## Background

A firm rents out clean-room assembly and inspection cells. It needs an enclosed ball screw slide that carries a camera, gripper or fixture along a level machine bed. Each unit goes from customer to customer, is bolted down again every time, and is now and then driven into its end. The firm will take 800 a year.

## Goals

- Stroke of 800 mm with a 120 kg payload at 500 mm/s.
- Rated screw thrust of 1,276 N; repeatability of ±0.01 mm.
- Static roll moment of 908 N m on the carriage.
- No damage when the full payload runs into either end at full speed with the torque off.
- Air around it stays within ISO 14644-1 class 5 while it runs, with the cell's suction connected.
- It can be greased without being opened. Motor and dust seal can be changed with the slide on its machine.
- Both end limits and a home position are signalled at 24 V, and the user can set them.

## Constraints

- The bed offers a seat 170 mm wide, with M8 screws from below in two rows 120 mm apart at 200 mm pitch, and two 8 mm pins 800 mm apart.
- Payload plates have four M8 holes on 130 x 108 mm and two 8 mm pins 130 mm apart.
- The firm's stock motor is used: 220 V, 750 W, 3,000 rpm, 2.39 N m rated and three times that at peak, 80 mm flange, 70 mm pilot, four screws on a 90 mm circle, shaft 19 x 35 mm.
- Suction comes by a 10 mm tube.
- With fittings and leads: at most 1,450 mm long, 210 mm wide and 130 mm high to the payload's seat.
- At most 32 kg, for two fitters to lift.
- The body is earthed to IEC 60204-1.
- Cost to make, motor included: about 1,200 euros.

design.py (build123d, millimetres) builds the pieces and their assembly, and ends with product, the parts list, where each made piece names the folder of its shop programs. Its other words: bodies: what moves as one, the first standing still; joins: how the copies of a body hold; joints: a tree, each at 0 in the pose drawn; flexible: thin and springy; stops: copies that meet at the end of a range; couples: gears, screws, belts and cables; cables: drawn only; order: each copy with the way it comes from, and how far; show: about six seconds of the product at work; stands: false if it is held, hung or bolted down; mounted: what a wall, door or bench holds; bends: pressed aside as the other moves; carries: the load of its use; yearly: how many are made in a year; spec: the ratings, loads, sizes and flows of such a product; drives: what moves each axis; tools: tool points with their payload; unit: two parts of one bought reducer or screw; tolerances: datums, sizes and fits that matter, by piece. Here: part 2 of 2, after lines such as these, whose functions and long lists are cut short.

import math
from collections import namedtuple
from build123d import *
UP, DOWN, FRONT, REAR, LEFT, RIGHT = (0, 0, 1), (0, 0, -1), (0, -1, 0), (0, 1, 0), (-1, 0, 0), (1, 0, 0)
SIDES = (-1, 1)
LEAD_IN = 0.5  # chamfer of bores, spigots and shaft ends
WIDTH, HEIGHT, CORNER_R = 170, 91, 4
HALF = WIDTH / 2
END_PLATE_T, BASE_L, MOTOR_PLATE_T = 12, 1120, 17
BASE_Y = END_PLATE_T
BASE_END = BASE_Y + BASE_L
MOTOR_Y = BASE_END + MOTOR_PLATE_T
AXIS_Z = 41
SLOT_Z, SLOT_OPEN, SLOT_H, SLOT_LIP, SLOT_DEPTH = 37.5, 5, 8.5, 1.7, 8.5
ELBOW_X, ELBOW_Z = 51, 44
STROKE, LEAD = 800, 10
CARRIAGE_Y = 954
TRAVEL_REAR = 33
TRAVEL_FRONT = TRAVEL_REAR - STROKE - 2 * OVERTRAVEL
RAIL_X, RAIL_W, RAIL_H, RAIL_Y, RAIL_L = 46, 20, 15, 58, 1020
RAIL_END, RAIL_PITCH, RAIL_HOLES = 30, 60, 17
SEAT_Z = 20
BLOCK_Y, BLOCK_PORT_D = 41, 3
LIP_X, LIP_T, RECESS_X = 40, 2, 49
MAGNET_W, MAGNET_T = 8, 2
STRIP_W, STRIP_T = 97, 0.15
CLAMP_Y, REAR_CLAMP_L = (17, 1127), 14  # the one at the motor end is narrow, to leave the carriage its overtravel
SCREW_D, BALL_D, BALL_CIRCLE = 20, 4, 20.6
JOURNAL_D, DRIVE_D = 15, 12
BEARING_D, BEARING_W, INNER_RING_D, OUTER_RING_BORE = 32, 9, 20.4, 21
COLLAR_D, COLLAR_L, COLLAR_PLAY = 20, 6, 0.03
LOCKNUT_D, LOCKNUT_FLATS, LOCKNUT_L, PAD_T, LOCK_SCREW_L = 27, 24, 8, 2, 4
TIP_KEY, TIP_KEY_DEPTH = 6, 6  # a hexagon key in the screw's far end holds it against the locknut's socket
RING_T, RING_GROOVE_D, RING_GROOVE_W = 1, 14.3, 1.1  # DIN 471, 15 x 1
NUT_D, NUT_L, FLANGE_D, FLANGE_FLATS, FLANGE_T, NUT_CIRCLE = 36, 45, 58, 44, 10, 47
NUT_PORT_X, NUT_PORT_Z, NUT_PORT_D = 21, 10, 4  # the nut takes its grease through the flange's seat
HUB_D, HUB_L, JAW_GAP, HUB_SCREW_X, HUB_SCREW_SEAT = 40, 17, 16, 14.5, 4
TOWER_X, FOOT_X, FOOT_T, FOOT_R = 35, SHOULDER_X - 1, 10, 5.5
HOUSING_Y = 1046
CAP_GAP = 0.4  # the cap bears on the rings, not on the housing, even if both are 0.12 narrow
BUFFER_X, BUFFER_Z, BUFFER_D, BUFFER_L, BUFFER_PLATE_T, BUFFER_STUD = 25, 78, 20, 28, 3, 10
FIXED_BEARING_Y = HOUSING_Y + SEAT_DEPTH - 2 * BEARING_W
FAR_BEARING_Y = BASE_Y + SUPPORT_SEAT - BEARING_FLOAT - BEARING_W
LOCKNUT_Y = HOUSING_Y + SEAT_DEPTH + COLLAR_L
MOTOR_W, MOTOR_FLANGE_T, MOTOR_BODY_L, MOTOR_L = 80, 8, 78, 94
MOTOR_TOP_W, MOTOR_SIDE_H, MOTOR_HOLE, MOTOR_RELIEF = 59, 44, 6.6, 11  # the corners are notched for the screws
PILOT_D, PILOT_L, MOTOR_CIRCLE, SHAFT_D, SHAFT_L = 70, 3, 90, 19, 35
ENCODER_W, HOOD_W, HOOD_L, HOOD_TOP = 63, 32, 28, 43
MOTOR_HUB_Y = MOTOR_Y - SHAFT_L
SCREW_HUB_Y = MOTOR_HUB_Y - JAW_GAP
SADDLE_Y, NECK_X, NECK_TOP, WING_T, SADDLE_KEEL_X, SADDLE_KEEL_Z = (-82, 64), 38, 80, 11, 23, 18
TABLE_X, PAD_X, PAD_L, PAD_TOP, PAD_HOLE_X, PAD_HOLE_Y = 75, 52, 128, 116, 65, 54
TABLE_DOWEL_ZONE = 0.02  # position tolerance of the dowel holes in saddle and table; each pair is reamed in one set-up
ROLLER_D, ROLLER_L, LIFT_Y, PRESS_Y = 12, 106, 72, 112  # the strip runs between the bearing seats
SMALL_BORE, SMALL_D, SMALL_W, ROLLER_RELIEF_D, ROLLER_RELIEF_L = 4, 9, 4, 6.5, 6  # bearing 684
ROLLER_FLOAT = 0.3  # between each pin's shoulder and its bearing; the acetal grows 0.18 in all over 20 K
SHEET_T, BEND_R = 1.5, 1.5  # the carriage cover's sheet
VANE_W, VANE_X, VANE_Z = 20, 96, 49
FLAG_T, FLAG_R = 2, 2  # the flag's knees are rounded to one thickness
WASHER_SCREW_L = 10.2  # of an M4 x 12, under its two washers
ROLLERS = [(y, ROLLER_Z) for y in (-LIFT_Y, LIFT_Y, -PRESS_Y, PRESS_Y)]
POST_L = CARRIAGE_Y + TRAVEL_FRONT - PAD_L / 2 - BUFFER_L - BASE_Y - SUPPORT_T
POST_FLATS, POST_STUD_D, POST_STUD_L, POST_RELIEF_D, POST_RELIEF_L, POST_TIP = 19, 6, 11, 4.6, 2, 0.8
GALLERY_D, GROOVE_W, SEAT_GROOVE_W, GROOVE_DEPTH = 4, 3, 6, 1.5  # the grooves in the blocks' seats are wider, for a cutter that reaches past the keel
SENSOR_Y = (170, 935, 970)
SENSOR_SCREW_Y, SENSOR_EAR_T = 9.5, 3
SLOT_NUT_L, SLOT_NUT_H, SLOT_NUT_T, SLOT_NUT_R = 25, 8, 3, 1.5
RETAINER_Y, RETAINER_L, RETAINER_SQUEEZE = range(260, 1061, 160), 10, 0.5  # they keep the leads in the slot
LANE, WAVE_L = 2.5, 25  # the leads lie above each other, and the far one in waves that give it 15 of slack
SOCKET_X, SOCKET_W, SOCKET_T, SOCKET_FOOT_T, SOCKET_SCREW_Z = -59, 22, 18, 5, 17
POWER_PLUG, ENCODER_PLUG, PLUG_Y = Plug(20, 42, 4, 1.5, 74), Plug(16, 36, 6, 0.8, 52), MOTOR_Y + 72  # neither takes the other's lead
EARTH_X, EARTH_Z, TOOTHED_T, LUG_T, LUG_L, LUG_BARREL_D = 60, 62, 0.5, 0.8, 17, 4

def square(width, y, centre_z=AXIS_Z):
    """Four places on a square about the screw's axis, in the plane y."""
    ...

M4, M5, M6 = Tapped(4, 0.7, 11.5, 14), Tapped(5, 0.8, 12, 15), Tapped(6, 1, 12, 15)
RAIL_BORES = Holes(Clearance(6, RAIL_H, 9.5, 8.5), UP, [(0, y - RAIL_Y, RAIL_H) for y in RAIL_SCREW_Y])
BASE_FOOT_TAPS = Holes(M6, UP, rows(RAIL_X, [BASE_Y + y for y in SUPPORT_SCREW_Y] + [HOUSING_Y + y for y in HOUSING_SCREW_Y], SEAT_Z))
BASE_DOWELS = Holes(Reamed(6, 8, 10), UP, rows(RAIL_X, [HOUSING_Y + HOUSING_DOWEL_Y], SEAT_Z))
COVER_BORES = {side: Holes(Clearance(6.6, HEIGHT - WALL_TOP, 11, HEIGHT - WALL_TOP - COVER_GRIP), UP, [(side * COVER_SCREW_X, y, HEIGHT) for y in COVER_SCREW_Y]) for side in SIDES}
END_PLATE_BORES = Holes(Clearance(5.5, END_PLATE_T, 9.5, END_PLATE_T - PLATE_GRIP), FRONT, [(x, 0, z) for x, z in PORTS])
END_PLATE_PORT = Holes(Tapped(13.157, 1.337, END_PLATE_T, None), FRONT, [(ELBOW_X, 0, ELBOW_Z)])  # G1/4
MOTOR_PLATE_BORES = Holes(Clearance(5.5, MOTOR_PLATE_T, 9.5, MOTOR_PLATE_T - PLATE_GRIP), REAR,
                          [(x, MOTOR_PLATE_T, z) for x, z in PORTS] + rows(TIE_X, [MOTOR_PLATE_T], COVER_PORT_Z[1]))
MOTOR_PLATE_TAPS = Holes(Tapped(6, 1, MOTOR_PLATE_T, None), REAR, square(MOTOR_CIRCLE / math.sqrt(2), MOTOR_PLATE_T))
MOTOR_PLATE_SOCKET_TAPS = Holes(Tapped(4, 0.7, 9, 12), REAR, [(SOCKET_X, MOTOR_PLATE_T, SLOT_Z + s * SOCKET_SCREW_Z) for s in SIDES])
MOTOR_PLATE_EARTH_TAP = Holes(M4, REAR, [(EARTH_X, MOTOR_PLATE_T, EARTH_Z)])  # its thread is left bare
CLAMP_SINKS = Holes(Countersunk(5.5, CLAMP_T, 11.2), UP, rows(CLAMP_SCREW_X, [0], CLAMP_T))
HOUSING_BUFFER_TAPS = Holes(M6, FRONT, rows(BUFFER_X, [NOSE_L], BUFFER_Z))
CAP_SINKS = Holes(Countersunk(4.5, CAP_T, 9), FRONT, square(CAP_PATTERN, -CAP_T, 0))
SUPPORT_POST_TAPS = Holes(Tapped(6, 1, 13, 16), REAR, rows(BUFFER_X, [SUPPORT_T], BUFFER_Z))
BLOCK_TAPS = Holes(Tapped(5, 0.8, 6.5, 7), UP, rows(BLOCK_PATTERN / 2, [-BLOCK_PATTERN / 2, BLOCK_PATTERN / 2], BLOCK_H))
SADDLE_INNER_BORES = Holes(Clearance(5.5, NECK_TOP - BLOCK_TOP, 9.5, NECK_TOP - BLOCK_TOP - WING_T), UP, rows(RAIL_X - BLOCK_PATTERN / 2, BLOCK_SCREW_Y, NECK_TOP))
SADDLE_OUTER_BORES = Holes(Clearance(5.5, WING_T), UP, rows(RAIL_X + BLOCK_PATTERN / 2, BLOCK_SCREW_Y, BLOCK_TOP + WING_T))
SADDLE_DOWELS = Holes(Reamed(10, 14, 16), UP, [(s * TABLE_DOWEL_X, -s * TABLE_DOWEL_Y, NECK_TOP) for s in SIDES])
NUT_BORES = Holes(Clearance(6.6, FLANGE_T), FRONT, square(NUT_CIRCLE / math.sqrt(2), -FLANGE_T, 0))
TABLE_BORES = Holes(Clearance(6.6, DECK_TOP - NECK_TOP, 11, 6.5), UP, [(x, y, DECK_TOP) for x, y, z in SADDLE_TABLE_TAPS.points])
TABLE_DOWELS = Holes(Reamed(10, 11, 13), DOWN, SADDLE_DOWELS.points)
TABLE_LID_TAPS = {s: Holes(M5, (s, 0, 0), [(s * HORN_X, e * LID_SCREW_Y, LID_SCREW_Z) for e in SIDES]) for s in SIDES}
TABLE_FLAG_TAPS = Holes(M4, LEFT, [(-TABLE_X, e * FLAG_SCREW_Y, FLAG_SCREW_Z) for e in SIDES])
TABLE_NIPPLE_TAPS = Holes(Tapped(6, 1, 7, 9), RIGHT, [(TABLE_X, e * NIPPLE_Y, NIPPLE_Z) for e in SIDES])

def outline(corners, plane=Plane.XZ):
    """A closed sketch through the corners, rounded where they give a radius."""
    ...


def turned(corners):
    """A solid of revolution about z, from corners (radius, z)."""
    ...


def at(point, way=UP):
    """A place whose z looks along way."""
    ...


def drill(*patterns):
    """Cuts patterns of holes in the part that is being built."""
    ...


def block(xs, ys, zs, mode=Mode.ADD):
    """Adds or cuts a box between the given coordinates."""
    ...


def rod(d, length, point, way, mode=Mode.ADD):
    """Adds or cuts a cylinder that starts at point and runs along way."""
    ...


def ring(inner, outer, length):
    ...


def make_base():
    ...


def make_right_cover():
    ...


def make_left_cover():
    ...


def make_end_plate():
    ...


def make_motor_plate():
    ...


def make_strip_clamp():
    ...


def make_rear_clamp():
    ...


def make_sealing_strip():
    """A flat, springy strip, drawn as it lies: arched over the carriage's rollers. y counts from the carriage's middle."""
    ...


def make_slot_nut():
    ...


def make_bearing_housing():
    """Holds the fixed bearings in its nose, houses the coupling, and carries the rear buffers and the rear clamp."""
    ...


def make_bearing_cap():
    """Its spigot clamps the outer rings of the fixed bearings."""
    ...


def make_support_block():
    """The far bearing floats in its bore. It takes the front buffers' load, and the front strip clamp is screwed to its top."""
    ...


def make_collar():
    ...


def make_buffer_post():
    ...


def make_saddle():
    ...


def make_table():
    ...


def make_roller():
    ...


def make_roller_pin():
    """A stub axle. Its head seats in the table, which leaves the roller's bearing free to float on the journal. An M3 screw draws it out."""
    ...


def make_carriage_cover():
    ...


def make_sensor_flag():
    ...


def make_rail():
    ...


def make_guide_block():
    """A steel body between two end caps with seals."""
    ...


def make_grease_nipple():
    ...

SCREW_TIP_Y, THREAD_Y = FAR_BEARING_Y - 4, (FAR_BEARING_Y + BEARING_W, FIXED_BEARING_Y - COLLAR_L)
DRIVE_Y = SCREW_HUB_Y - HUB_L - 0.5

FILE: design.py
def make_ball_screw():
    """Along z, which counts as the product's y does. Its far end has a socket for a hexagon key."""
    r, journal, drive, groove = SCREW_D / 2, JOURNAL_D / 2, DRIVE_D / 2, RING_GROOVE_D / 2
    turn = Edge.make_helix(LEAD, LEAD, BALL_CIRCLE / 2).rotate(Axis.Z, 90)
    with BuildPart() as track:
        with BuildSketch(Plane(turn @ 0, z_dir=turn % 0)):
            Circle(BALL_D / 2)
        sweep(path=turn, is_frenet=True)
    with BuildPart() as screw:
        revolve(outline([(0, SCREW_TIP_Y), (journal - LEAD_IN, SCREW_TIP_Y), (journal, SCREW_TIP_Y + LEAD_IN),
                         (journal, FAR_BEARING_Y - RING_GROOVE_W), (groove, FAR_BEARING_Y - RING_GROOVE_W), (groove, FAR_BEARING_Y), (journal, FAR_BEARING_Y),
                         (journal, THREAD_Y[0]), (r, THREAD_Y[0]), (r, THREAD_Y[1]), (journal, THREAD_Y[1]),
                         (journal, DRIVE_Y - LEAD_IN), (journal - LEAD_IN, DRIVE_Y), (drive, DRIVE_Y),
                         (drive, SCREW_HUB_Y - LEAD_IN), (drive - LEAD_IN, SCREW_HUB_Y), (0, SCREW_HUB_Y)]), Axis.Z)
        with Locations(*[(0, 0, THREAD_Y[0] + LEAD * k) for k in range(-1, int((THREAD_Y[1] - THREAD_Y[0]) / LEAD))]):
            add(track.part, mode=Mode.SUBTRACT)
        with BuildSketch(Plane.XY.offset(SCREW_TIP_Y)):
            RegularPolygon(TIP_KEY / 2, 6, major_radius=False)
        extrude(amount=TIP_KEY_DEPTH, mode=Mode.SUBTRACT)
    return screw.part


def make_ball_nut():
    """Its grease port lies in the flange's seat, on the saddle's grease way."""
    with BuildPart() as nut:
        with BuildSketch(Plane.XZ):
            Circle(FLANGE_D / 2)
            Rectangle(FLANGE_D, FLANGE_FLATS, mode=Mode.INTERSECT)
        extrude(amount=FLANGE_T)
        rod(NUT_D, NUT_L, (0, 0, 0), REAR)
        chamfer(nut.edges().group_by(Axis.Y)[-1], LEAD_IN)
        rod(SCREW_D + 0.2, NUT_L + FLANGE_T, (0, -FLANGE_T, 0), REAR, Mode.SUBTRACT)
        drill(NUT_BORES)
        port = Vector(NUT_PORT_X, 0, NUT_PORT_Z)
        rod(NUT_PORT_D, FLANGE_T - 3, port, FRONT, Mode.SUBTRACT)
        rod(GROOVE_W, port.length, (0, -FLANGE_T / 2, 0), port, Mode.SUBTRACT)
    return nut.part


def make_locknut():
    with BuildPart() as nut:
        with BuildSketch():
            Circle(LOCKNUT_D / 2)
            RegularPolygon(LOCKNUT_FLATS / 2, 6, major_radius=False, rotation=30, mode=Mode.INTERSECT)
            Circle(JOURNAL_D / 2, mode=Mode.SUBTRACT)
        extrude(amount=LOCKNUT_L)
        rod(4, LOCKNUT_D / 2, (0, 0, LOCKNUT_L / 2), FRONT, Mode.SUBTRACT)
    return nut.part


def make_brass_pad():
    with BuildPart() as pad:
        rod(3.2, PAD_T, (0, 0, 0), UP)
    return pad.part


def make_retaining_ring():
    with BuildPart() as clip:
        with BuildSketch():
            with Locations((0, 0.4)):
                Circle(RING_GROOVE_D / 2 + 1.8)
            with Locations((-2.4, -8.3), (2.4, -8.3)):
                Circle(1.9)
                Circle(0.85, mode=Mode.SUBTRACT)
            Circle(RING_GROOVE_D / 2, mode=Mode.SUBTRACT)
            Rectangle(1.6, 12, align=(Align.CENTER, Align.MAX), mode=Mode.SUBTRACT)
        extrude(amount=RING_T)
    return clip.part


def sectors(angles, width, inner):
    """Sectors of the coupling, for jaws and spider."""
    with BuildSketch() as sketch:
        for angle in angles:
            Polygon((0, 0), *[(HUB_D * math.cos(a), HUB_D * math.sin(a)) for a in (math.radians(angle - width / 2), math.radians(angle + width / 2))], align=None)
        Circle(HUB_D / 2, mode=Mode.INTERSECT)
        Circle(inner / 2, mode=Mode.SUBTRACT)
    return sketch.sketch


def make_coupling_hub(shaft_d):
    """A slit hub from z = -HUB_L to 0, with three jaws; its clamp screw comes from -y."""
    jaws = sectors((90, 210, 330), 30, 24)
    with BuildPart() as hub:
        rod(HUB_D, HUB_L, (0, 0, 0), DOWN)
        extrude(jaws, JAW_GAP - 1, dir=UP)
        rod(shaft_d, HUB_L, (0, 0, 0), DOWN, Mode.SUBTRACT)
        block((0, HUB_D / 2), (-0.75, 0.75), (-HUB_L, 0), Mode.SUBTRACT)
        rod(9, HUB_D / 2, (HUB_SCREW_X, -HUB_SCREW_SEAT, -HUB_L / 2), FRONT, Mode.SUBTRACT)
        rod(5.3, HUB_D / 2, (HUB_SCREW_X, 0, -HUB_L / 2), FRONT, Mode.SUBTRACT)
        rod(5, HUB_D / 2, (HUB_SCREW_X, 0, -HUB_L / 2), REAR, Mode.SUBTRACT)
    return hub.part


def make_spider():
    lobes = sectors(range(0, 360, 60), 30, 20)
    with BuildPart() as spider:
        add(ring(18, 23.6, JAW_GAP))
        extrude(lobes, JAW_GAP, dir=UP)
    return spider.part


def make_buffer():
    """A polyurethane cylinder, bonded to a steel plate with a stud."""
    with BuildPart() as buffer:
        rod(BUFFER_D, BUFFER_PLATE_T, (0, 0, 0), UP)
        rod(BUFFER_D, BUFFER_L - BUFFER_PLATE_T, (0, 0, BUFFER_PLATE_T), UP)
        fillet(buffer.edges().group_by(Axis.Z)[-1], 2)
        rod(M6.d, BUFFER_STUD, (0, 0, 0), DOWN)
    return buffer.part


def make_magnet_strip():
    with BuildPart() as magnet:
        block((-MAGNET_W / 2, MAGNET_W / 2), (0, BASE_L), (0, MAGNET_T))
    return magnet.part


# ---------------------------------------------------------------- bought pieces: motor, sensors, fittings
def rotor_outline(play):
    shaft, core = SHAFT_D / 2 + play, 22 + 6 * play
    return [(0, -SHAFT_L), (shaft - LEAD_IN, -SHAFT_L), (shaft, LEAD_IN - SHAFT_L), (shaft, 20 - play), (core, 20 - play), (core, 58 + play),
            (7.5 + play, 58 + play), (7.5 + play, MOTOR_BODY_L + play), (0, MOTOR_BODY_L + play)]


def make_servo_motor():
    """The flange's face is y = 0; encoder cover and terminal hood are at the rear."""
    screws = [(x, z) for x, y, z in square(MOTOR_CIRCLE / math.sqrt(2), 0, 0)]
    room = turned(rotor_outline(0.05))
    with BuildPart() as motor:
        with BuildSketch(Plane.XZ):
            RectangleRounded(MOTOR_W, MOTOR_W, 5)
            with Locations(*screws):
                Circle(MOTOR_HOLE / 2, mode=Mode.SUBTRACT)
        extrude(amount=-MOTOR_FLANGE_T)
        with BuildSketch(Plane.XZ.offset(-MOTOR_FLANGE_T)):
            RectangleRounded(MOTOR_W, MOTOR_SIDE_H, 1)
            RectangleRounded(MOTOR_TOP_W, MOTOR_W, 1)
            with Locations(*screws):
                Circle(MOTOR_RELIEF / 2, mode=Mode.SUBTRACT)
        extrude(amount=MOTOR_FLANGE_T - MOTOR_BODY_L)
        with BuildSketch(Plane.XZ.offset(-MOTOR_BODY_L)):
            RectangleRounded(MOTOR_W, MOTOR_SIDE_H, 1)
            RectangleRounded(ENCODER_W, ENCODER_W, 1)
            with Locations(*screws):
                Circle(MOTOR_RELIEF / 2, mode=Mode.SUBTRACT)
        extrude(amount=MOTOR_BODY_L - MOTOR_L)
        block((-HOOD_W / 2, HOOD_W / 2), (MOTOR_L - HOOD_L, MOTOR_L), (ENCODER_W / 2, HOOD_TOP))
        block((-HOOD_W / 2 - 8, -HOOD_W / 2), (MOTOR_L - HOOD_L, MOTOR_L - HOOD_L + 6), (ENCODER_W / 2, HOOD_TOP))  # the hood's latch
        rod(PILOT_D - 0.02, PILOT_L, (0, 0, 0), FRONT)
        with Locations(at((0, 0, 0), REAR)):
            add(room, mode=Mode.SUBTRACT)
    return motor.part


def make_motor_rotor():
    with BuildPart() as rotor:
        revolve(outline(rotor_outline(0)), Axis.Z)
    return rotor.part


def make_plug(kind):
    """A round, keyed in-line plug; its lead enters at z = 0."""
    r, length, floor = kind.d / 2, kind.length, kind.length - 8
    with BuildPart() as plug:
        revolve(outline([(0, 0), (r / 2, 0), (r - 3, 10), (r - 1.5, 10), (r - 1.5, length - 15), (r, length - 14), (r, length - 1), (r - 1, length),
                         (r - 2.5, length), (r - 2.5, floor), (0, floor)]), Axis.Z)
        block((-1, 1), (r - 4, r - 2), (floor, length))
        with Locations((0, 0, floor)), PolarLocations(0.35 * r, kind.poles, 180 / kind.poles):
            Cylinder(kind.pin_d / 2, 6, align=(Align.CENTER, Align.CENTER, Align.MIN))
    return plug.part


def make_photo_sensor():
    """A fork that opens upward, on a foot that lies against the side slot at x = 0."""
    fork = [(-1.5, -8.5), (-1.5, 19, 1), (-6.8, 19, 0.5), (-6.8, 9.5), (-14.4, 9.5), (-14.4, 19, 0.5), (-19, 19, 0.5), (-19, -8.5, 0.5),
            (-14.4, -8.5), (-14.4, -5.5), (-6, -5.5), (-6, -8.5)]
    with BuildPart() as sensor:
        extrude(outline(fork), 3.2, both=True)
        with BuildSketch(Plane.YZ):
            RectangleRounded(28, 7.5, 2)
            with Locations((-SENSOR_SCREW_Y, 0), (SENSOR_SCREW_Y, 0)):
                Circle(1.6, mode=Mode.SUBTRACT)
        extrude(amount=-SENSOR_EAR_T)
    return sensor.part


def make_sensor_socket():
    """Three leads enter from -x; the M12 connector looks to the rear."""
    with BuildPart() as socket:
        with BuildSketch(Plane.XZ):
            RectangleRounded(SOCKET_W, 2 * SOCKET_SCREW_Z + 10, 4)
            with Locations((0, -SOCKET_SCREW_Z), (0, SOCKET_SCREW_Z)):
                Circle(2.25, mode=Mode.SUBTRACT)
        extrude(amount=-SOCKET_FOOT_T)
        with BuildSketch(Plane.XZ):
            RectangleRounded(SOCKET_W, SOCKET_W, 2)
        extrude(amount=-SOCKET_T)
        rod(12, 11, (0, SOCKET_T, 0), REAR)
        rod(9, 9, (0, SOCKET_T + 2, 0), REAR, Mode.SUBTRACT)
        block((-0.7, 0.7), (SOCKET_T, SOCKET_T + 11), (3.5, 5))
        with Locations(at((0, SOCKET_T + 2, 0), REAR)), PolarLocations(2.6, 8, 22.5):
            Cylinder(0.4, 6, align=(Align.CENTER, Align.CENTER, Align.MIN))
    return socket.part


def make_lead_retainer():
    """A rubber block that is pushed into the side slot and spreads behind its lips, which lie at x = 0."""
    high = SLOT_H / 2 + RETAINER_SQUEEZE
    with BuildPart() as retainer:
        extrude(outline([(0, -high), (SLOT_NUT_T - 1, -high), (SLOT_NUT_T, -2), (SLOT_NUT_T, 2), (SLOT_NUT_T - 1, high), (0, high)]), RETAINER_L / 2, both=True)
    return retainer.part


def make_toothed_washer():
    """DIN 6797 A for M4, pressed flat; its teeth cut through the anodising."""
    with BuildPart() as washer:
        with BuildSketch():
            Circle(4)
            Circle(2.15, mode=Mode.SUBTRACT)
            with PolarLocations(4, 8):
                Rectangle(1.8, 1.2, mode=Mode.SUBTRACT)
        extrude(amount=TOOTHED_T)
    return washer.part


def make_earth_lug():
    """A ring terminal for M4; it lies on y = 0, with its crimp barrel downward."""
    with BuildPart() as lug:
        rod(8, LUG_T, (0, 0, 0), REAR)
        block((-1.5, 1.5), (0, LUG_T), (7 - LUG_L - 1, 0))
        rod(LUG_BARREL_D, 7, (0, LUG_BARREL_D / 2 + 0.1, -LUG_L), UP)
        rod(4.3, LUG_T, (0, 0, 0), REAR, Mode.SUBTRACT)
    return lug.part


ELBOW_Y, ELBOW_ARM = 21.5, 28.5


def make_elbow():
    """G1/4 stud along +y; the push-in end for 10 mm tube looks to -x."""
    knee = (0, -ELBOW_Y, 0)
    arm = turned([(0, 0), (7, 0), (7, 8), (9, 9), (9, ELBOW_ARM - 3.5), (6.5, ELBOW_ARM - 3.5), (6.5, ELBOW_ARM - 2), (9.5, ELBOW_ARM - 2), (9.5, ELBOW_ARM), (0, ELBOW_ARM)])
    with BuildPart() as elbow:
        with BuildSketch(Plane.XZ):
            RegularPolygon(8.5, 6, major_radius=False, rotation=15)
        extrude(amount=3)
        rod(END_PLATE_PORT.kind.d, 8, (0, 0, 0), REAR)
        rod(15.5, ELBOW_Y - 7.5, (0, 0, 0), FRONT)
        rod(13.6, ELBOW_Y, (0, 0, 0), FRONT)
        with Locations(knee):
            Sphere(7.3)
        with Locations(at(knee, LEFT)):
            add(arm)
        rod(8, ELBOW_Y + 12, (0, -ELBOW_Y - 4, 0), REAR, Mode.SUBTRACT)
        rod(7.5, ELBOW_ARM, knee, LEFT, Mode.SUBTRACT)
        rod(10, 18, (-ELBOW_ARM, -ELBOW_Y, 0), RIGHT, Mode.SUBTRACT)
    return elbow.part


# ---------------------------------------------------------------- standard fasteners
def socket_screw(d, length, head, key, top, depth):
    """head: the corners of the head, from the shank to the axis."""
    tip = min(0.12 * d, 0.6)
    with BuildPart() as screw:
        revolve(outline([(0, -length), (d / 2 - tip, -length), (d / 2, tip - length), *head, (0, top)]), Axis.Z)
        with BuildSketch(Plane.XY.offset(top)):
            RegularPolygon(key / 2, 6, major_radius=False)
        extrude(amount=-depth, mode=Mode.SUBTRACT)
    return screw.part


def make_cap_screw(d, length):
    head, key = {3: (5.5, 2.5), 4: (7, 3), 5: (8.5, 4), 6: (10, 5)}[d]
    return socket_screw(d, length, [(d / 2, 0), (head / 2, 0), (head / 2, 0.9 * d), (0.45 * head, d)], key, d, 0.55 * d)


def make_washer_screw():
    """M4 x 12 with a captive flat washer and spring washer; z = 0 is under the flat washer."""
    head = [(2, 0), (4.5, 0), (4.5, 0.8), (3.8, 0.8), (3.8, 1.8), (3.5, 1.8), (3.5, 5.4), (3.1, 5.8)]
    return socket_screw(4, WASHER_SCREW_L, head, 3, head[-1][1], 2.2)


def make_button_screw(d, length):
    head, high, key = {3: (5.7, 1.65, 2), 5: (9.5, 2.75, 3)}[d]
    return socket_screw(d, length, [(d / 2, 0), (head / 2, 0), (head / 2, 0.15 * high), (0.36 * head, high, 0.4 * d)], key, high, 0.6 * high)


def make_countersunk_screw(d, length):
    head, key = {4: (8.96, 2.5), 5: (11.2, 3)}[d]
    return socket_screw(d, length, [(d / 2, (d - head) / 2), (head / 2, 0)], key, 0, 0.44 * d)


def make_set_screw(d, length):
    return socket_screw(d, length, [(d / 2, 0)], d / 2, 0, 0.39 * length)


def make_dowel(d, length):
    with BuildPart() as dowel:
        rod(d, length, (0, 0, 0), UP)
        chamfer(dowel.edges().filter_by(GeomType.CIRCLE), d / 10)
    return dowel.part


# ---------------------------------------------------------------- assembly
def seats(pattern, origin=(0, 0, 0), lift=0, way=None):
    """Where the screws of a pattern bear: on the counterbores' floors, or lift above the mouths."""
    lift -= getattr(pattern.kind, "head_depth", 0)
    return [at(Vector(p) + Vector(origin) + Vector(way or pattern.way) * lift, way or pattern.way) for p in pattern.points]


def on_axis(y):
    """On the screw's axis, with z along it toward the motor, x to the right and -y upward."""
    return Location((0, y, AXIS_Z), (-90, 0, 0))


CARRIAGE, HOUSING, SUPPORT, MOTOR_PLATE = (0, CARRIAGE_Y, 0), (0, HOUSING_Y, 0), (0, BASE_Y, 0), (0, BASE_END, 0)
NUT_Y = CARRIAGE_Y + SADDLE_Y[0]
BLOCKS = [Location((side * RAIL_X, CARRIAGE_Y + end * BLOCK_Y, SEAT_Z)) for end in SIDES for side in SIDES]
HUBS = [on_axis(SCREW_HUB_Y), on_axis(MOTOR_HUB_Y) * Location((0, 0, 0), (180, 0, 0))]
ROLLER_ENDS = [at((side * ROLLER_L / 2, CARRIAGE_Y + y, z), (side, 0, 0)) for y, z in ROLLERS for side in SIDES]

if __name__ == "__main__":
    m5x16, m6x20, m4x12, dowel = make_cap_screw(5, 16), make_cap_screw(6, 20), make_cap_screw(4, 12), make_dowel(6, 16)
    cover_screw, table_screw, hub_screw = make_cap_screw(6, 16), make_cap_screw(6, 30), make_cap_screw(5, 14)
    clamp_screw, cap_screw = make_countersunk_screw(5, 16), make_countersunk_screw(4, 12)
    lid_screw, sensor_screw, washer_screw = make_button_screw(5, 10), make_button_screw(3, 8), make_washer_screw()
    inner_ring, outer_ring = ring(JOURNAL_D, INNER_RING_D, BEARING_W), ring(OUTER_RING_BORE, BEARING_D, BEARING_W)
    small_inner, small_outer = ring(SMALL_BORE, 5.6, SMALL_W), ring(5.9, SMALL_D, SMALL_W)
    rail, guide_block, nipple, magnet, buffer = make_rail(), make_guide_block(), make_grease_nipple(), make_magnet_strip(), make_buffer()
    collar, post, roller, pin = make_collar(), make_buffer_post(), make_roller(), make_roller_pin()
    sensor, slot_nut, retainer, table_dowel = make_photo_sensor(), make_slot_nut(), make_lead_retainer(), make_dowel(10, 24)
    assembly = Compound(children=[
        Location((0, 0, 0)) * make_base(),  # Base-1
        *[place * dowel for place in seats(BASE_DOWELS, lift=-BASE_DOWELS.kind.reamed)],  # Housing dowel
        *[Location((side * RAIL_X, RAIL_Y, SEAT_Z)) * rail for side in SIDES],  # Rail
        *[place * m5x16 for side in SIDES for place in seats(RAIL_BORES, (side * RAIL_X, RAIL_Y, SEAT_Z))],  # Rail screw
        *[place * guide_block for place in BLOCKS],  # Guide block
        on_axis(0) * make_ball_screw(),  # Ball screw-1
        Location((0, NUT_Y, AXIS_Z)) * make_ball_nut(),  # Ball nut-1
        *[place * m6x20 for place in seats(NUT_BORES, (0, NUT_Y, AXIS_Z))],  # Nut screw
        Location(CARRIAGE) * make_saddle(),  # Saddle-1
        *[place * m5x16 for place in seats(SADDLE_INNER_BORES, CARRIAGE) + seats(SADDLE_OUTER_BORES, CARRIAGE)],  # Block screw
        Location(HOUSING) * make_bearing_housing(),  # Bearing housing-1
        *[on_axis(FIXED_BEARING_Y + k * BEARING_W) * inner_ring for k in range(2)],  # Fixed bearing inner ring
        *[on_axis(FIXED_BEARING_Y + k * BEARING_W) * outer_ring for k in range(2)],  # Fixed bearing outer ring
        Location((0, HOUSING_Y - CAP_GAP, AXIS_Z)) * make_bearing_cap(),  # Bearing cap-1
        *[place * cap_screw for place in seats(CAP_SINKS, (0, HOUSING_Y - CAP_GAP, AXIS_Z))],  # Cap screw
        *[on_axis(y) * collar for y in (FIXED_BEARING_Y - COLLAR_L, FIXED_BEARING_Y + 2 * BEARING_W)],  # Collar
        on_axis(LOCKNUT_Y) * make_locknut(),  # Locknut-1
        Location((0, LOCKNUT_Y + LOCKNUT_L / 2, AXIS_Z + JOURNAL_D / 2)) * make_brass_pad(),  # Brass pad-1
        Location((0, LOCKNUT_Y + LOCKNUT_L / 2, AXIS_Z + JOURNAL_D / 2 + PAD_T + LOCK_SCREW_L)) * make_set_screw(4, LOCK_SCREW_L),  # Locknut screw-1
        HUBS[0] * make_coupling_hub(DRIVE_D),  # Screw hub-1
        HUBS[1] * make_coupling_hub(SHAFT_D),  # Motor hub-1
        *[place * at((HUB_SCREW_X, -HUB_SCREW_SEAT, -HUB_L / 2), FRONT) * hub_screw for place in HUBS],  # Hub screw
        on_axis(SCREW_HUB_Y) * make_spider(),  # Spider-1
        on_axis(FAR_BEARING_Y) * inner_ring,  # Far bearing inner ring-1
        on_axis(FAR_BEARING_Y) * outer_ring,  # Far bearing outer ring-1
        on_axis(FAR_BEARING_Y - RING_T) * make_retaining_ring(),  # Retaining ring-1
        Location(SUPPORT) * make_support_block(),  # Support block-1
        *[place * post for place in seats(SUPPORT_POST_TAPS, SUPPORT)],  # Buffer post
        *[place * buffer for place in seats(SUPPORT_POST_TAPS, SUPPORT, POST_L) + seats(HOUSING_BUFFER_TAPS, HOUSING)],  # Buffer
        *[place * m6x20 for place in seats(BASE_FOOT_TAPS, lift=FOOT_T)],  # Foot screw
        Location(MOTOR_PLATE) * make_motor_plate(),  # Motor plate-1
        *[place * m5x16 for place in seats(MOTOR_PLATE_BORES, MOTOR_PLATE)],  # Motor plate screw
        Location((0, MOTOR_Y, AXIS_Z)) * make_servo_motor(),  # Servo motor-1
        on_axis(MOTOR_Y) * make_motor_rotor(),  # Motor rotor-1
        *[place * m6x20 for place in seats(MOTOR_PLATE_TAPS, MOTOR_PLATE, MOTOR_FLANGE_T)],  # Motor screw
        at((POWER_PLUG.x, PLUG_Y, POWER_PLUG.d / 2), FRONT) * make_plug(POWER_PLUG),  # Power plug-1
        at((ENCODER_PLUG.x, PLUG_Y, ENCODER_PLUG.d / 2), FRONT) * make_plug(ENCODER_PLUG),  # Encoder plug-1
        Location((0, 0, 0)) * make_left_cover(),  # Left cover-1
        Location((0, 0, 0)) * make_right_cover(),  # Right cover-1
        *[place * cover_screw for side in SIDES for place in seats(COVER_BORES[side])],  # Cover screw
        *[Location((side * (LIP_X + RECESS_X) / 2, BASE_Y, HEIGHT - MAGNET_T)) * magnet for side in SIDES],  # Magnet strip
        Location((0, 0, 0)) * make_end_plate(),  # End plate-1
        *[place * m5x16 for place in seats(END_PLATE_BORES)],  # End plate screw
        Location((ELBOW_X, 0, ELBOW_Z)) * make_elbow(),  # Suction elbow-1
        *[place * table_dowel for place in seats(SADDLE_DOWELS, CARRIAGE, -SADDLE_DOWELS.kind.reamed)],  # Table dowel
        Location(CARRIAGE) * make_table(),  # Table-1
        *[place * table_screw for place in seats(TABLE_BORES, CARRIAGE)],  # Table screw
        *[place * nipple for place in seats(TABLE_NIPPLE_TAPS, CARRIAGE)],  # Grease nipple
        *[at((0, CARRIAGE_Y + y, z), RIGHT) * roller for y, z in ROLLERS],  # Roller
        *[place * Location((0, 0, -SMALL_W)) * small_inner for place in ROLLER_ENDS],  # Roller bearing inner ring
        *[place * Location((0, 0, -SMALL_W)) * small_outer for place in ROLLER_ENDS],  # Roller bearing outer ring
        *[place * Location((0, 0, ROLLER_FLOAT)) * pin for place in ROLLER_ENDS],  # Roller pin
        Location((0, CARRIAGE_Y, HEIGHT)) * make_sealing_strip(),  # Sealing strip-1
        Location((0, CLAMP_Y[0], HEIGHT + STRIP_T)) * make_strip_clamp(),  # Strip clamp-1
        Location((0, CLAMP_Y[1], HEIGHT + STRIP_T)) * make_rear_clamp(),  # Rear clamp-1
        *[place * clamp_screw for y in CLAMP_Y for place in seats(CLAMP_SINKS, (0, y, HEIGHT + STRIP_T))],  # Clamp screw
        Location(CARRIAGE) * make_carriage_cover(),  # Carriage cover-1
        *[place * lid_screw for side in SIDES for place in seats(TABLE_LID_TAPS[side], CARRIAGE, SHEET_T)],  # Carriage cover screw
        Location(CARRIAGE) * make_sensor_flag(),  # Sensor flag-1
        *[place * washer_screw for place in seats(TABLE_FLAG_TAPS, CARRIAGE, FLAG_T)],  # Flag screw
        *[Location(Plane((SLOT_LIP + SLOT_NUT_T - HALF, y, SLOT_Z), REAR, LEFT)) * slot_nut for y in SENSOR_Y],  # Slot nut
        *[Location((-HALF, y, SLOT_Z)) * sensor for y in SENSOR_Y],  # Photo sensor
        *[at((-HALF - SENSOR_EAR_T, y + end * SENSOR_SCREW_Y, SLOT_Z), LEFT) * sensor_screw for y in SENSOR_Y for end in SIDES],  # Sensor screw
        Location((SOCKET_X, MOTOR_Y, SLOT_Z)) * make_sensor_socket(),  # Sensor socket-1
        *[place * m4x12 for place in seats(MOTOR_PLATE_SOCKET_TAPS, MOTOR_PLATE, SOCKET_FOOT_T)],  # Socket screw
        *[Location((SLOT_LIP - HALF, y, SLOT_Z)) * retainer for y in RETAINER_Y],  # Lead retainer
        at((EARTH_X, MOTOR_Y, EARTH_Z), REAR) * make_toothed_washer(),  # Toothed washer-1
        Location((EARTH_X, MOTOR_Y + TOOTHED_T, EARTH_Z)) * make_earth_lug(),  # Earth lug-1
        *[place * washer_screw for place in seats(MOTOR_PLATE_EARTH_TAP, MOTOR_PLATE, TOOTHED_T + LUG_T)],  # Earth screw
    ])


# ---------------------------------------------------------------- product
def copies(name, *numbers):
    """copies("Pin", 3) is Pin-1 to Pin-3; with several numbers, just those."""
    return [f"{name}-{k}" for k in (numbers if len(numbers) > 1 else range(1, numbers[0] + 1))]


def put(names, way, travel):
    return {"put": [names] if isinstance(names, str) else names, "from": way, "travel": travel}


def thread(male, d, pitch, start, end):
    return {"male": male, "d": d, "pitch": pitch, "from": start, "to": end}


def threads(*patterns):
    return [thread(False, kind.d, kind.pitch, p, tuple(Vector(p) - Vector(way) * kind.thread)) for kind, way, points in patterns for p in points]

def placed_within(zone, pattern):
    """The tolerances of reamed holes, each named by a point on its axis."""
    kind, way, points = pattern
    return {"features": [{"at": tuple(Vector(p) - Vector(way) * kind.reamed / 2), "size": "H7", "position": zone} for p in points]}


def made(folder, material, finish, **more):
    return {"folder": folder, "material": material, "finish": finish, **more}


def roller_group(k):
    rings = [[f"Roller bearing inner ring-{n}", f"Roller bearing outer ring-{n}"] for n in (2 * k - 1, 2 * k)]
    return {"group": f"roller {k}", "steps": [{"put": [f"Roller-{k}"]}, put(rings[0], LEFT, 10), put(rings[1], RIGHT, 10)]}


def sensor_lead(y, lane, waves=0):
    """From a sensor's foot into the side slot, along it behind the slot nuts, and through the motor plate's notch to the socket."""
    behind, notch, z = SLOT_DEPTH - 1.6 - HALF, 3.2 - HALF, SLOT_Z + lane
    way = [((-HALF, y + 13.2, SLOT_Z), (1, 1, 0)), ((-HALF + 4.4, y + 17.6, SLOT_Z), (1, 1, 0)), ((behind, y + 24, SLOT_Z), REAR),
           *[((behind, y + 42 + k * WAVE_L, SLOT_Z + lane * (-1) ** k), REAR) for k in range(2 * waves + 1)],
           ((behind, BASE_END - 30, z), REAR), ((notch, BASE_END - 5, z), REAR), ((notch, MOTOR_Y + 1, z), REAR),
           ((notch + 10, MOTOR_Y + 11, z), RIGHT), ((SOCKET_X - SOCKET_W / 2, MOTOR_Y + 11, z), RIGHT)]
    return {"d": 2.3, "finish": "black rubber", "through": [["frame", point, direction] for point, direction in way]}


def motor_lead(d, x, plug, reach):
    """From the terminal hood, round behind the motor, down to its plug."""
    rear, z, low = MOTOR_Y + MOTOR_L, AXIS_Z + HOOD_TOP - 7.5, plug.d / 2
    way = [((x, rear, z), REAR), (((x + plug.x) / 2, rear + reach, (z + low) / 2), (plug.x - x, 0, low - z)),
           ((plug.x, rear - 6, low), FRONT), ((plug.x, PLUG_Y, low), FRONT)]
    return {"d": d, "finish": "black rubber", "through": [["frame", point, direction] for point, direction in way]}


def earth_lead():
    """From the lug on the motor plate, over the power plug, to its earth pin."""
    x, z = POWER_PLUG.x, POWER_PLUG.d / 2 + 4.7  # on top of the power lead
    way = [((EARTH_X, MOTOR_Y + TOOTHED_T + LUG_BARREL_D / 2, EARTH_Z - LUG_L), DOWN), ((EARTH_X, MOTOR_Y + 12, z + 20), REAR), ((x, PLUG_Y + 4, z + 20), REAR),
           ((x, PLUG_Y + 14, z + 10), DOWN), ((x, PLUG_Y + 4, z), FRONT), ((x, PLUG_Y, z), FRONT)]
    return {"d": 2.8, "finish": "green plastic", "through": [["frame", point, direction] for point, direction in way]}


ANODISED, EXTRUDED, BILLET = "anodised aluminium", "aluminium 6063-T6", "aluminium 6061-T6"
MOTOR = "AC servo motor 220 V 750 W, 3000 rpm, 2.39 N m, 80 mm flange, absolute encoder"
BALL_SCREW = "ball screw 2010 C7 with flanged nut, grease port in the flange's seat, ends machined"
FIXED_BEARING = "angular contact bearing 7002, 15 x 32 x 9, sealed, matched back to back"
WASHER_SCREW = {"bought": "socket cap screw M4x12 with captive washers", "material": "stainless steel", "finish": "stainless steel", "grams": 2.6,
                "threads": [thread(True, 4, 0.7, (0, 0, 0), (0, 0, -WASHER_SCREW_L))]}
HUB_THREAD = [thread(False, 5, 0.8, (HUB_SCREW_X, 0.75, -HUB_L / 2), (HUB_SCREW_X, 13, -HUB_L / 2))]
MOTOR_TORQUE, MOTOR_RPM, EFFICIENCY = 2.39, 3000, 0.85
THRUST = round(2 * math.pi * MOTOR_TORQUE * EFFICIENCY / (LEAD / 1000))
PAYLOAD_KG, ROLL_MOMENT = 120, 908
SHOW_FRONT, SHOW_REAR = (y - end * (VANE_W / 2 + 1) - CARRIAGE_Y for y, end in zip(SENSOR_Y[::2], SIDES))

product = {
    "name": "Dust-free ball screw slide, 170 mm wide, 800 mm stroke",
    "yearly": 800,
    "pieces": {
        "Base": made("base", EXTRUDED, ANODISED),
        "Left cover": made("left_cover", EXTRUDED, ANODISED),
        "Right cover": made("right_cover", EXTRUDED, ANODISED),
        "End plate": made("end_plate", BILLET, ANODISED),
        "Motor plate": made("motor_plate", BILLET, ANODISED),
        "Bearing housing": made("bearing_housing", EXTRUDED, ANODISED),
        "Bearing cap": made("bearing_cap", BILLET, ANODISED),
        "Support block": made("support_block", BILLET, ANODISED),
        "Collar": made("collar", "stainless steel 303", "stainless steel"),
        "Buffer post": made("buffer_post", BILLET, "aluminium", threads=[thread(True, POST_STUD_D, 1, (0, 0, -POST_RELIEF_L), (0, 0, -POST_STUD_L))]),
        "Saddle": made("saddle", EXTRUDED, ANODISED),
        "Table": made("table", EXTRUDED, ANODISED),
        "Roller": made("roller", "acetal (POM)", "white plastic"),
        "Roller pin": made("roller_pin", "stainless steel 303", "stainless steel"),
        "Carriage cover": made("carriage_cover", "aluminium 5052-H32", ANODISED),
        "Sensor flag": made("sensor_flag", "stainless steel 304", "polished stainless steel"),
        "Sealing strip": made("sealing_strip", "stainless steel 420", "stainless steel", flexible=True),  # magnetic spring strip, bought hardened and tempered
        "Strip clamp": made("strip_clamp", BILLET, ANODISED),
        "Rear clamp": made("rear_clamp", BILLET, ANODISED),
        "Slot nut": made("slot_nut", "stainless steel 304", "stainless steel"),
        "Rail": {"bought": "profile rail 20 x 15 x 1020", "material": "hardened steel", "finish": "steel", "grams": 1990},
        "Guide block": {"bought": "linear guide block, size 20, 44 x 78.8, C 22.2 kN, greased from the top", "material": "hardened steel", "finish": "steel", "grams": 320,
                        "threads": threads(BLOCK_TAPS)},
        "Grease nipple": {"bought": "grease nipple M6x1", "material": "brass", "finish": "brass", "grams": 3, "threads": [thread(True, 6, 1, (0, 0, 0), (0, 0, -4.5))]},
        "Ball screw": {"bought": BALL_SCREW, "material": "hardened steel", "finish": "steel", "grams": 2350,
                       "threads": [thread(True, JOURNAL_D, 1, (0, 0, LOCKNUT_Y - 2), (0, 0, DRIVE_Y))]},
        "Ball nut": {"bought": BALL_SCREW, "material": "hardened steel", "finish": "steel", "grams": 360},
        "Fixed bearing inner ring": {"bought": FIXED_BEARING, "material": "bearing steel", "finish": "steel", "grams": 11},
        "Fixed bearing outer ring": {"bought": FIXED_BEARING, "material": "bearing steel", "finish": "steel", "grams": 20},
        "Far bearing inner ring": {"bought": "BEARING 6002"},
        "Far bearing outer ring": {"bought": "BEARING 6002"},
        "Roller bearing inner ring": {"bought": "BEARING 684"},
        "Roller bearing outer ring": {"bought": "BEARING 684"},
        "Locknut": {"bought": "hexagon bearing locknut M15x1, 24 across flats", "material": "steel", "finish": "blackened steel", "grams": 20,
                    "threads": [thread(False, JOURNAL_D, 1, (0, 0, 0), (0, 0, LOCKNUT_L)), thread(False, 4, 0.7, (0, -LOCKNUT_D / 2, LOCKNUT_L / 2), (0, -JOURNAL_D / 2, LOCKNUT_L / 2))]},
        "Brass pad": {"bought": "brass thread protector for an M4 set screw", "material": "brass", "finish": "brass", "grams": 0.1},
        "Retaining ring": {"bought": "retaining ring (circlip) DIN 471 15x1", "material": "spring steel", "finish": "blackened steel", "grams": 0.7, "flexible": True},
        "Screw hub": {"bought": "jaw coupling clamp hub 40, bore 12", "material": "aluminium", "finish": "aluminium", "grams": 58, "threads": HUB_THREAD},
        "Motor hub": {"bought": "jaw coupling clamp hub 40, bore 19", "material": "aluminium", "finish": "aluminium", "grams": 50, "threads": HUB_THREAD},
        "Spider": {"bought": "jaw coupling spider 40, 98 Shore A, 17 N m", "material": "TPU", "finish": "red plastic", "grams": 11},
        "Servo motor": {"bought": MOTOR, "material": "aluminium", "finish": "#2c2c2e paint", "grams": 1700},
        "Motor rotor": {"bought": MOTOR, "material": "steel", "finish": "steel", "grams": 550},
        "Power plug": {"bought": "keyed motor power plug, 4 poles, 250 V 16 A", "material": "PBT-GF30", "finish": "black plastic", "grams": 25},
        "Encoder plug": {"bought": "keyed encoder plug, 6 poles, 30 V, screened", "material": "PBT-GF30", "finish": "black plastic", "grams": 15},
        "Photo sensor": {"bought": "slot photo sensor 24 V 15 mA, NPN, with lead", "material": "PBT-GF30", "finish": "black plastic", "grams": 6},
        "Sensor socket": {"bought": "junction block for three sensors, with a keyed M12 8-pole connector, 24 V 2 A", "material": "PBT-GF30", "finish": "black plastic", "grams": 22},
        "Lead retainer": {"bought": "push-in cable retainer for a 5 mm T-slot", "material": "rubber", "finish": "black rubber", "grams": 0.3},
        "Earth lug": {"bought": "earth ring terminal M4 for 1.5 mm2, with its lead", "material": "copper", "finish": "copper", "grams": 0.8},
        "Toothed washer": {"bought": "toothed lock washer DIN 6797 A 4.3", "material": "stainless steel", "finish": "stainless steel", "grams": 0.1},
        "Suction elbow": {"bought": "push-in elbow G1/4 for 10 mm tube", "material": "PBT-GF30", "finish": "#8c8c8e plastic", "grams": 24,
                          "threads": [thread(True, *END_PLATE_PORT.kind[:2], (0, 0, 0), (0, 8, 0))]},
        "Buffer": {"bought": "polyurethane buffer 20 x 25, 90 Shore A, on a 3 mm plate with M6 stud", "material": "rubber", "finish": "#c8862a plastic", "grams": 19,
                   "threads": [thread(True, 6, 1, (0, 0, 0), (0, 0, -BUFFER_STUD))]},
        "Magnet strip": {"bought": "magnet strip 8 x 2, rubber-bonded ferrite, self-adhesive", "material": "ferrite magnet", "finish": "black rubber", "grams": 65},
        "Housing dowel": {"bought": "ISO2338 6x16"},
        "Table dowel": {"bought": "ISO2338 10x24"},
        # Screws that ride on the carriage or turn with the ball screw are set with clean-room threadlocker, which is not listed as a join
        "Rail screw": {"bought": "ISO4762 M5x16", "finish": "blackened steel"},
        "Block screw": {"bought": "ISO4762 M5x16", "finish": "blackened steel"},
        "End plate screw": {"bought": "ISO4762 M5x16", "finish": "blackened steel"},
        "Motor plate screw": {"bought": "ISO4762 M5x16", "finish": "blackened steel"},
        "Nut screw": {"bought": "ISO4762 M6x20", "finish": "blackened steel"},
        "Foot screw": {"bought": "ISO4762 M6x20", "finish": "blackened steel"},
        "Motor screw": {"bought": "ISO4762 M6x20", "finish": "blackened steel"},
        "Cover screw": {"bought": "ISO4762 M6x16", "finish": "blackened steel"},
        "Table screw": {"bought": "ISO4762 M6x30", "finish": "blackened steel"},
        "Hub screw": {"bought": "ISO4762 M5x14", "finish": "blackened steel"},
        "Flag screw": WASHER_SCREW,
        "Earth screw": WASHER_SCREW,
        "Socket screw": {"bought": "ISO4762 M4x12", "finish": "stainless steel"},
        "Cap screw": {"bought": "ISO10642 M4x12", "finish": "blackened steel"},
        "Clamp screw": {"bought": "ISO10642 M5x16", "finish": "stainless steel"},
        "Carriage cover screw": {"bought": "ISO7380 M5x10", "finish": "stainless steel"},
        "Sensor screw": {"bought": "ISO7380 M3x8", "finish": "blackened steel"},
        "Locknut screw": {"bought": "ISO4026 M4x4", "finish": "blackened steel"},
    },
    "bodies": {
        "frame": ["Base-1"],
        "carriage": ["Saddle-1", "Table-1", "Ball nut-1", "Carriage cover-1", "Sensor flag-1", *copies("Guide block", 4), *copies("Grease nipple", 2),
                     *copies("Nut screw", 4), *copies("Block screw", 16), *copies("Table dowel", 2), *copies("Table screw", 6), *copies("Roller pin", 8),
                     *copies("Roller bearing inner ring", 8), *copies("Carriage cover screw", 4), *copies("Flag screw", 2)],
        "spindle": ["Ball screw-1", "Locknut-1", "Brass pad-1", "Locknut screw-1", "Screw hub-1", "Motor hub-1", "Spider-1", "Motor rotor-1", "Retaining ring-1",
                    "Far bearing inner ring-1", *copies("Fixed bearing inner ring", 2), *copies("Collar", 2), *copies("Hub screw", 2)],
        **{f"roller {k}": [f"Roller-{k}", *copies("Roller bearing outer ring", 2 * k - 1, 2 * k)] for k in range(1, 5)},
    },
    "joins": [
        # The dowels are m6 in H7 holes, a light drive fit that is drawn at its nominal size
        *[[name, "Base-1", "press"] for name in copies("Housing dowel", 2)],
        *[[name, "Saddle-1", "press"] for name in copies("Table dowel", 2)],
        *[[f"Roller bearing outer ring-{n}", f"Roller-{(n + 1) // 2}", "press"] for n in range(1, 9)],
        ["Magnet strip-1", "Left cover-1", "glue"], ["Magnet strip-2", "Right cover-1", "glue"],
        *[["Sealing strip-1", name, "magnet"] for name in copies("Magnet strip", 2)],
        ["Screw hub-1", "Ball screw-1", "clamp"], ["Motor hub-1", "Motor rotor-1", "clamp"],
        ["Retaining ring-1", "Ball screw-1", "snap"],
        *[[name, "Base-1", "snap"] for name in copies("Lead retainer", len(RETAINER_Y))],
    ],
    "tolerances": {"Saddle": placed_within(TABLE_DOWEL_ZONE, SADDLE_DOWELS), "Table": placed_within(TABLE_DOWEL_ZONE, TABLE_DOWELS)},
    "joints": [
        {"name": "slide", "type": "slide", "on": "frame", "moves": "carriage", "at": (0, CARRIAGE_Y, AXIS_Z), "axis": REAR, "range": [TRAVEL_FRONT, TRAVEL_REAR]},
        {"name": "screw", "type": "hinge", "on": "frame", "moves": "spindle", "at": (0, FIXED_BEARING_Y + BEARING_W, AXIS_Z), "axis": REAR},
        *[{"name": f"roller {k}", "type": "hinge", "on": "carriage", "moves": f"roller {k}", "at": (0, CARRIAGE_Y + y, z), "axis": RIGHT} for k, (y, z) in enumerate(ROLLERS, 1)],
    ],
    "stops": [{"joint": "slide", "at": TRAVEL_FRONT, "between": ["Saddle-1", "Buffer-1"]}, {"joint": "slide", "at": TRAVEL_REAR, "between": ["Saddle-1", "Buffer-3"]}],
    "couples": [{"follows": "screw", "drive": "slide", "ratio": -360 / LEAD, "between": ["Ball screw-1", "Ball nut-1"], "unit": True},
                *[{"follows": f"roller {k}", "drive": "slide", "between": [f"Roller-{k}", "Sealing strip-1"], "friction": True} for k in range(1, 5)]],
    "bends": [["Sealing strip-1", name] for name in copies("Roller", 4)],
    # Without a brake this version is for level use: the ball screw runs back under a hanging load.
    "drives": [{"joint": "slide", "by": ["Servo motor-1", "Motor rotor-1"], "rated": THRUST, "peak": 3 * THRUST, "speed": MOTOR_RPM * LEAD / 60, "brake": False}],
    "tools": [{"on": "Table-1", "at": (0, CARRIAGE_Y, PAD_TOP), "payload_kg": PAYLOAD_KG}],
    "carries": [{"on": ["Table-1"], "newtons": round(9.81 * PAYLOAD_KG)}],
    # Supply, all from the servo drive in its cabinet, whose stop button takes the torque off:
    #   220 V three-phase, 4.8 A rated and 15 A peak, behind a 10 A breaker: motor U, V, W and earth, by the power plug and its 4 x 0.75 mm2 lead.
    #   Earth of the body: its own screw on the motor plate, and a 1.5 mm2 lead to the power plug's earth pin.
    #   5 V, 0.2 A: the absolute encoder, its serial pair and its battery pair, by the smaller 6-pole plug and its screened lead.
    #   24 V, 45 mA, fused at 1 A: far limit, home and motor-end limit, each by its own 3-core lead to the M12 connector, and on to the drive's inputs.
    "cables": [motor_lead(6.5, 8, POWER_PLUG, 36), motor_lead(5.5, -8, ENCODER_PLUG, 30), earth_lead(),
               sensor_lead(SENSOR_Y[0], -LANE, 13), sensor_lead(SENSOR_Y[1], LANE), sensor_lead(SENSOR_Y[2], 0)],
    # The sensors' leads are threaded behind the slot nuts. The nut's upper screws are tightened with the carriage at the motor end, where the
    # fixed bearings centre the screw, and the lower ones with it run to the base's open front; all four are listed as one step
    "order": [
        {"put": ["Base-1"]},
        put(copies("Housing dowel", 2), UP, 60),
        put(copies("Rail", 2), UP, 50),
        put(copies("Rail screw", 2 * RAIL_HOLES), UP, 60),
        put(copies("Guide block", 1, 2), FRONT, 960),
        {"put": copies("Guide block", 3, 4), "path": [(0, 125, 0), (0, 0, 50)]},
        put("Saddle-1", UP, 50),
        put(copies("Block screw", 16), UP, 50),
        {"group": "fixed end", "steps": [
            {"put": ["Bearing housing-1"]},
            put(["Fixed bearing inner ring-2", "Fixed bearing outer ring-2"], FRONT, 30),
            put(["Fixed bearing inner ring-1", "Fixed bearing outer ring-1"], FRONT, 20),
            put("Bearing cap-1", FRONT, 10),
            put(copies("Cap screw", 4), FRONT, 20),
            put(copies("Buffer", 3, 4), FRONT, 55)]},
        put("@fixed end", UP, 50),
        put(copies("Foot screw", 3, 4, 5, 6), UP, 90),
        {"group": "screw", "steps": [
            {"put": ["Ball screw-1", "Ball nut-1"]},
            put("Collar-1", REAR, 65)]},
        {"put": ["@screw"], "path": [(0, -240, 0), (0, 0, 70)]},
        put(copies("Nut screw", 4), FRONT, 30),
        put("Collar-2", REAR, 80),
        put("Locknut-1", REAR, 75),
        put("Brass pad-1", UP, 50),
        put("Locknut screw-1", UP, 50),
        put("Screw hub-1", REAR, 65),
        put("Hub screw-1", UP, 65),
        {"group": "far end", "steps": [
            {"put": ["Support block-1"]},
            put(copies("Buffer post", 2), REAR, 20),
            put(copies("Buffer", 1, 2), REAR, 20)]},
        put("@far end", FRONT, 95),
        put(["Far bearing inner ring-1", "Far bearing outer ring-1"], FRONT, 25),
        put("Retaining ring-1", FRONT, 15),
        put(copies("Foot screw", 1, 2, 7, 8), UP, 90),
        put("Motor plate-1", REAR, 15),
        put(copies("Motor plate screw", 1, 6, 7, 8), REAR, 35),
        {"group": "motor", "steps": [
            {"put": ["Servo motor-1", "Motor rotor-1"]},
            put("Motor hub-1", FRONT, 25),
            put("Hub screw-2", DOWN, 55),
            put("Spider-1", FRONT, 20)]},
        put("@motor", REAR, 60),
        put(copies("Motor screw", 4), REAR, 110),
        put("Slot nut-3", FRONT, 985),
        put("Slot nut-2", FRONT, 950),
        put("Slot nut-1", FRONT, 185),
        put(["Left cover-1", "Right cover-1"], UP, 55),
        put(copies("Cover screw", 10), UP, 50),
        put(copies("Motor plate screw", 2, 3, 4, 5), REAR, 35),
        put(copies("Magnet strip", 2), UP, 10),
        put("End plate-1", FRONT, 15),
        put(copies("End plate screw", 6), FRONT, 30),
        put("Suction elbow-1", FRONT, 15),
        put(copies("Table dowel", 2), UP, 25),
        put("Table-1", UP, 20),
        put(copies("Table screw", 6), UP, 55),
        put(copies("Grease nipple", 2), RIGHT, 15),
        *[roller_group(k) for k in range(1, 5)],
        put("@roller 1", UP, 30),
        put("@roller 2", UP, 30),
        put(copies("Roller pin", 1, 3), LEFT, 35),
        put(copies("Roller pin", 2, 4), RIGHT, 35),
        put("Sealing strip-1", UP, 30),
        put("Strip clamp-1", UP, 10),
        put(copies("Clamp screw", 2), UP, 25),
        put("@roller 3", UP, 30),
        put("@roller 4", UP, 30),
        put(copies("Roller pin", 5, 7), LEFT, 35),
        put(copies("Roller pin", 6, 8), RIGHT, 35),
        put("Rear clamp-1", UP, 10),
        put(copies("Clamp screw", 3, 4), UP, 25),  # with the strip's tab pulled, which keeps the arch's crest 5 under the carriage cover
        put("Carriage cover-1", UP, 30),
        put(copies("Carriage cover screw", 1, 2), LEFT, 15),
        put(copies("Carriage cover screw", 3, 4), RIGHT, 15),
        put(copies("Photo sensor", 3), LEFT, 10),
        put(copies("Sensor screw", 6), LEFT, 25),
        put("Sensor flag-1", UP, 70),
        put(copies("Flag screw", 2), LEFT, 35),
        put("Sensor socket-1", REAR, 15),
        put(copies("Socket screw", 2), REAR, 40),
        put(copies("Lead retainer", len(RETAINER_Y)), LEFT, 10),
        put("Toothed washer-1", REAR, 10),
        put("Earth lug-1", REAR, 10),
        put("Earth screw-1", REAR, 20),
        put(["Power plug-1", "Encoder plug-1"], UP, 30),
    ],
    "show": [{"move": {"slide": SHOW_FRONT}, "seconds": 2.4}, {"move": {"slide": (2 * SHOW_FRONT + SHOW_REAR) / 3}, "seconds": 1},
             {"move": {"slide": (SHOW_FRONT + 2 * SHOW_REAR) / 3}, "seconds": 1}, {"move": {"slide": SHOW_REAR}, "seconds": 1}, {"move": {"slide": 0}, "seconds": 0.5}],
    "stands": False,
    "mounted": ["Base-1"],
    "spec": {
        "size": [None, None, PAD_TOP],
        "grams": 25200,
        "mates": [["Motor plate-1", f"PCD {MOTOR_CIRCLE}"], ["End plate-1", "G1/4"], ["Table-1", "M8"], ["Base-1", "M8"]],
        "loads": [{"on": "Table-1", "newtons": THRUST, "way": REAR, "at": (PAD_HOLE_X, CARRIAGE_Y, PAD_TOP)},
                  {"on": "Table-1", "newtons": round(1000 * ROLL_MOMENT / (2 * PAD_HOLE_X)), "way": DOWN, "at": (PAD_HOLE_X, CARRIAGE_Y, PAD_TOP)}],
        "volts": 220, "watts": 750,
    },
}
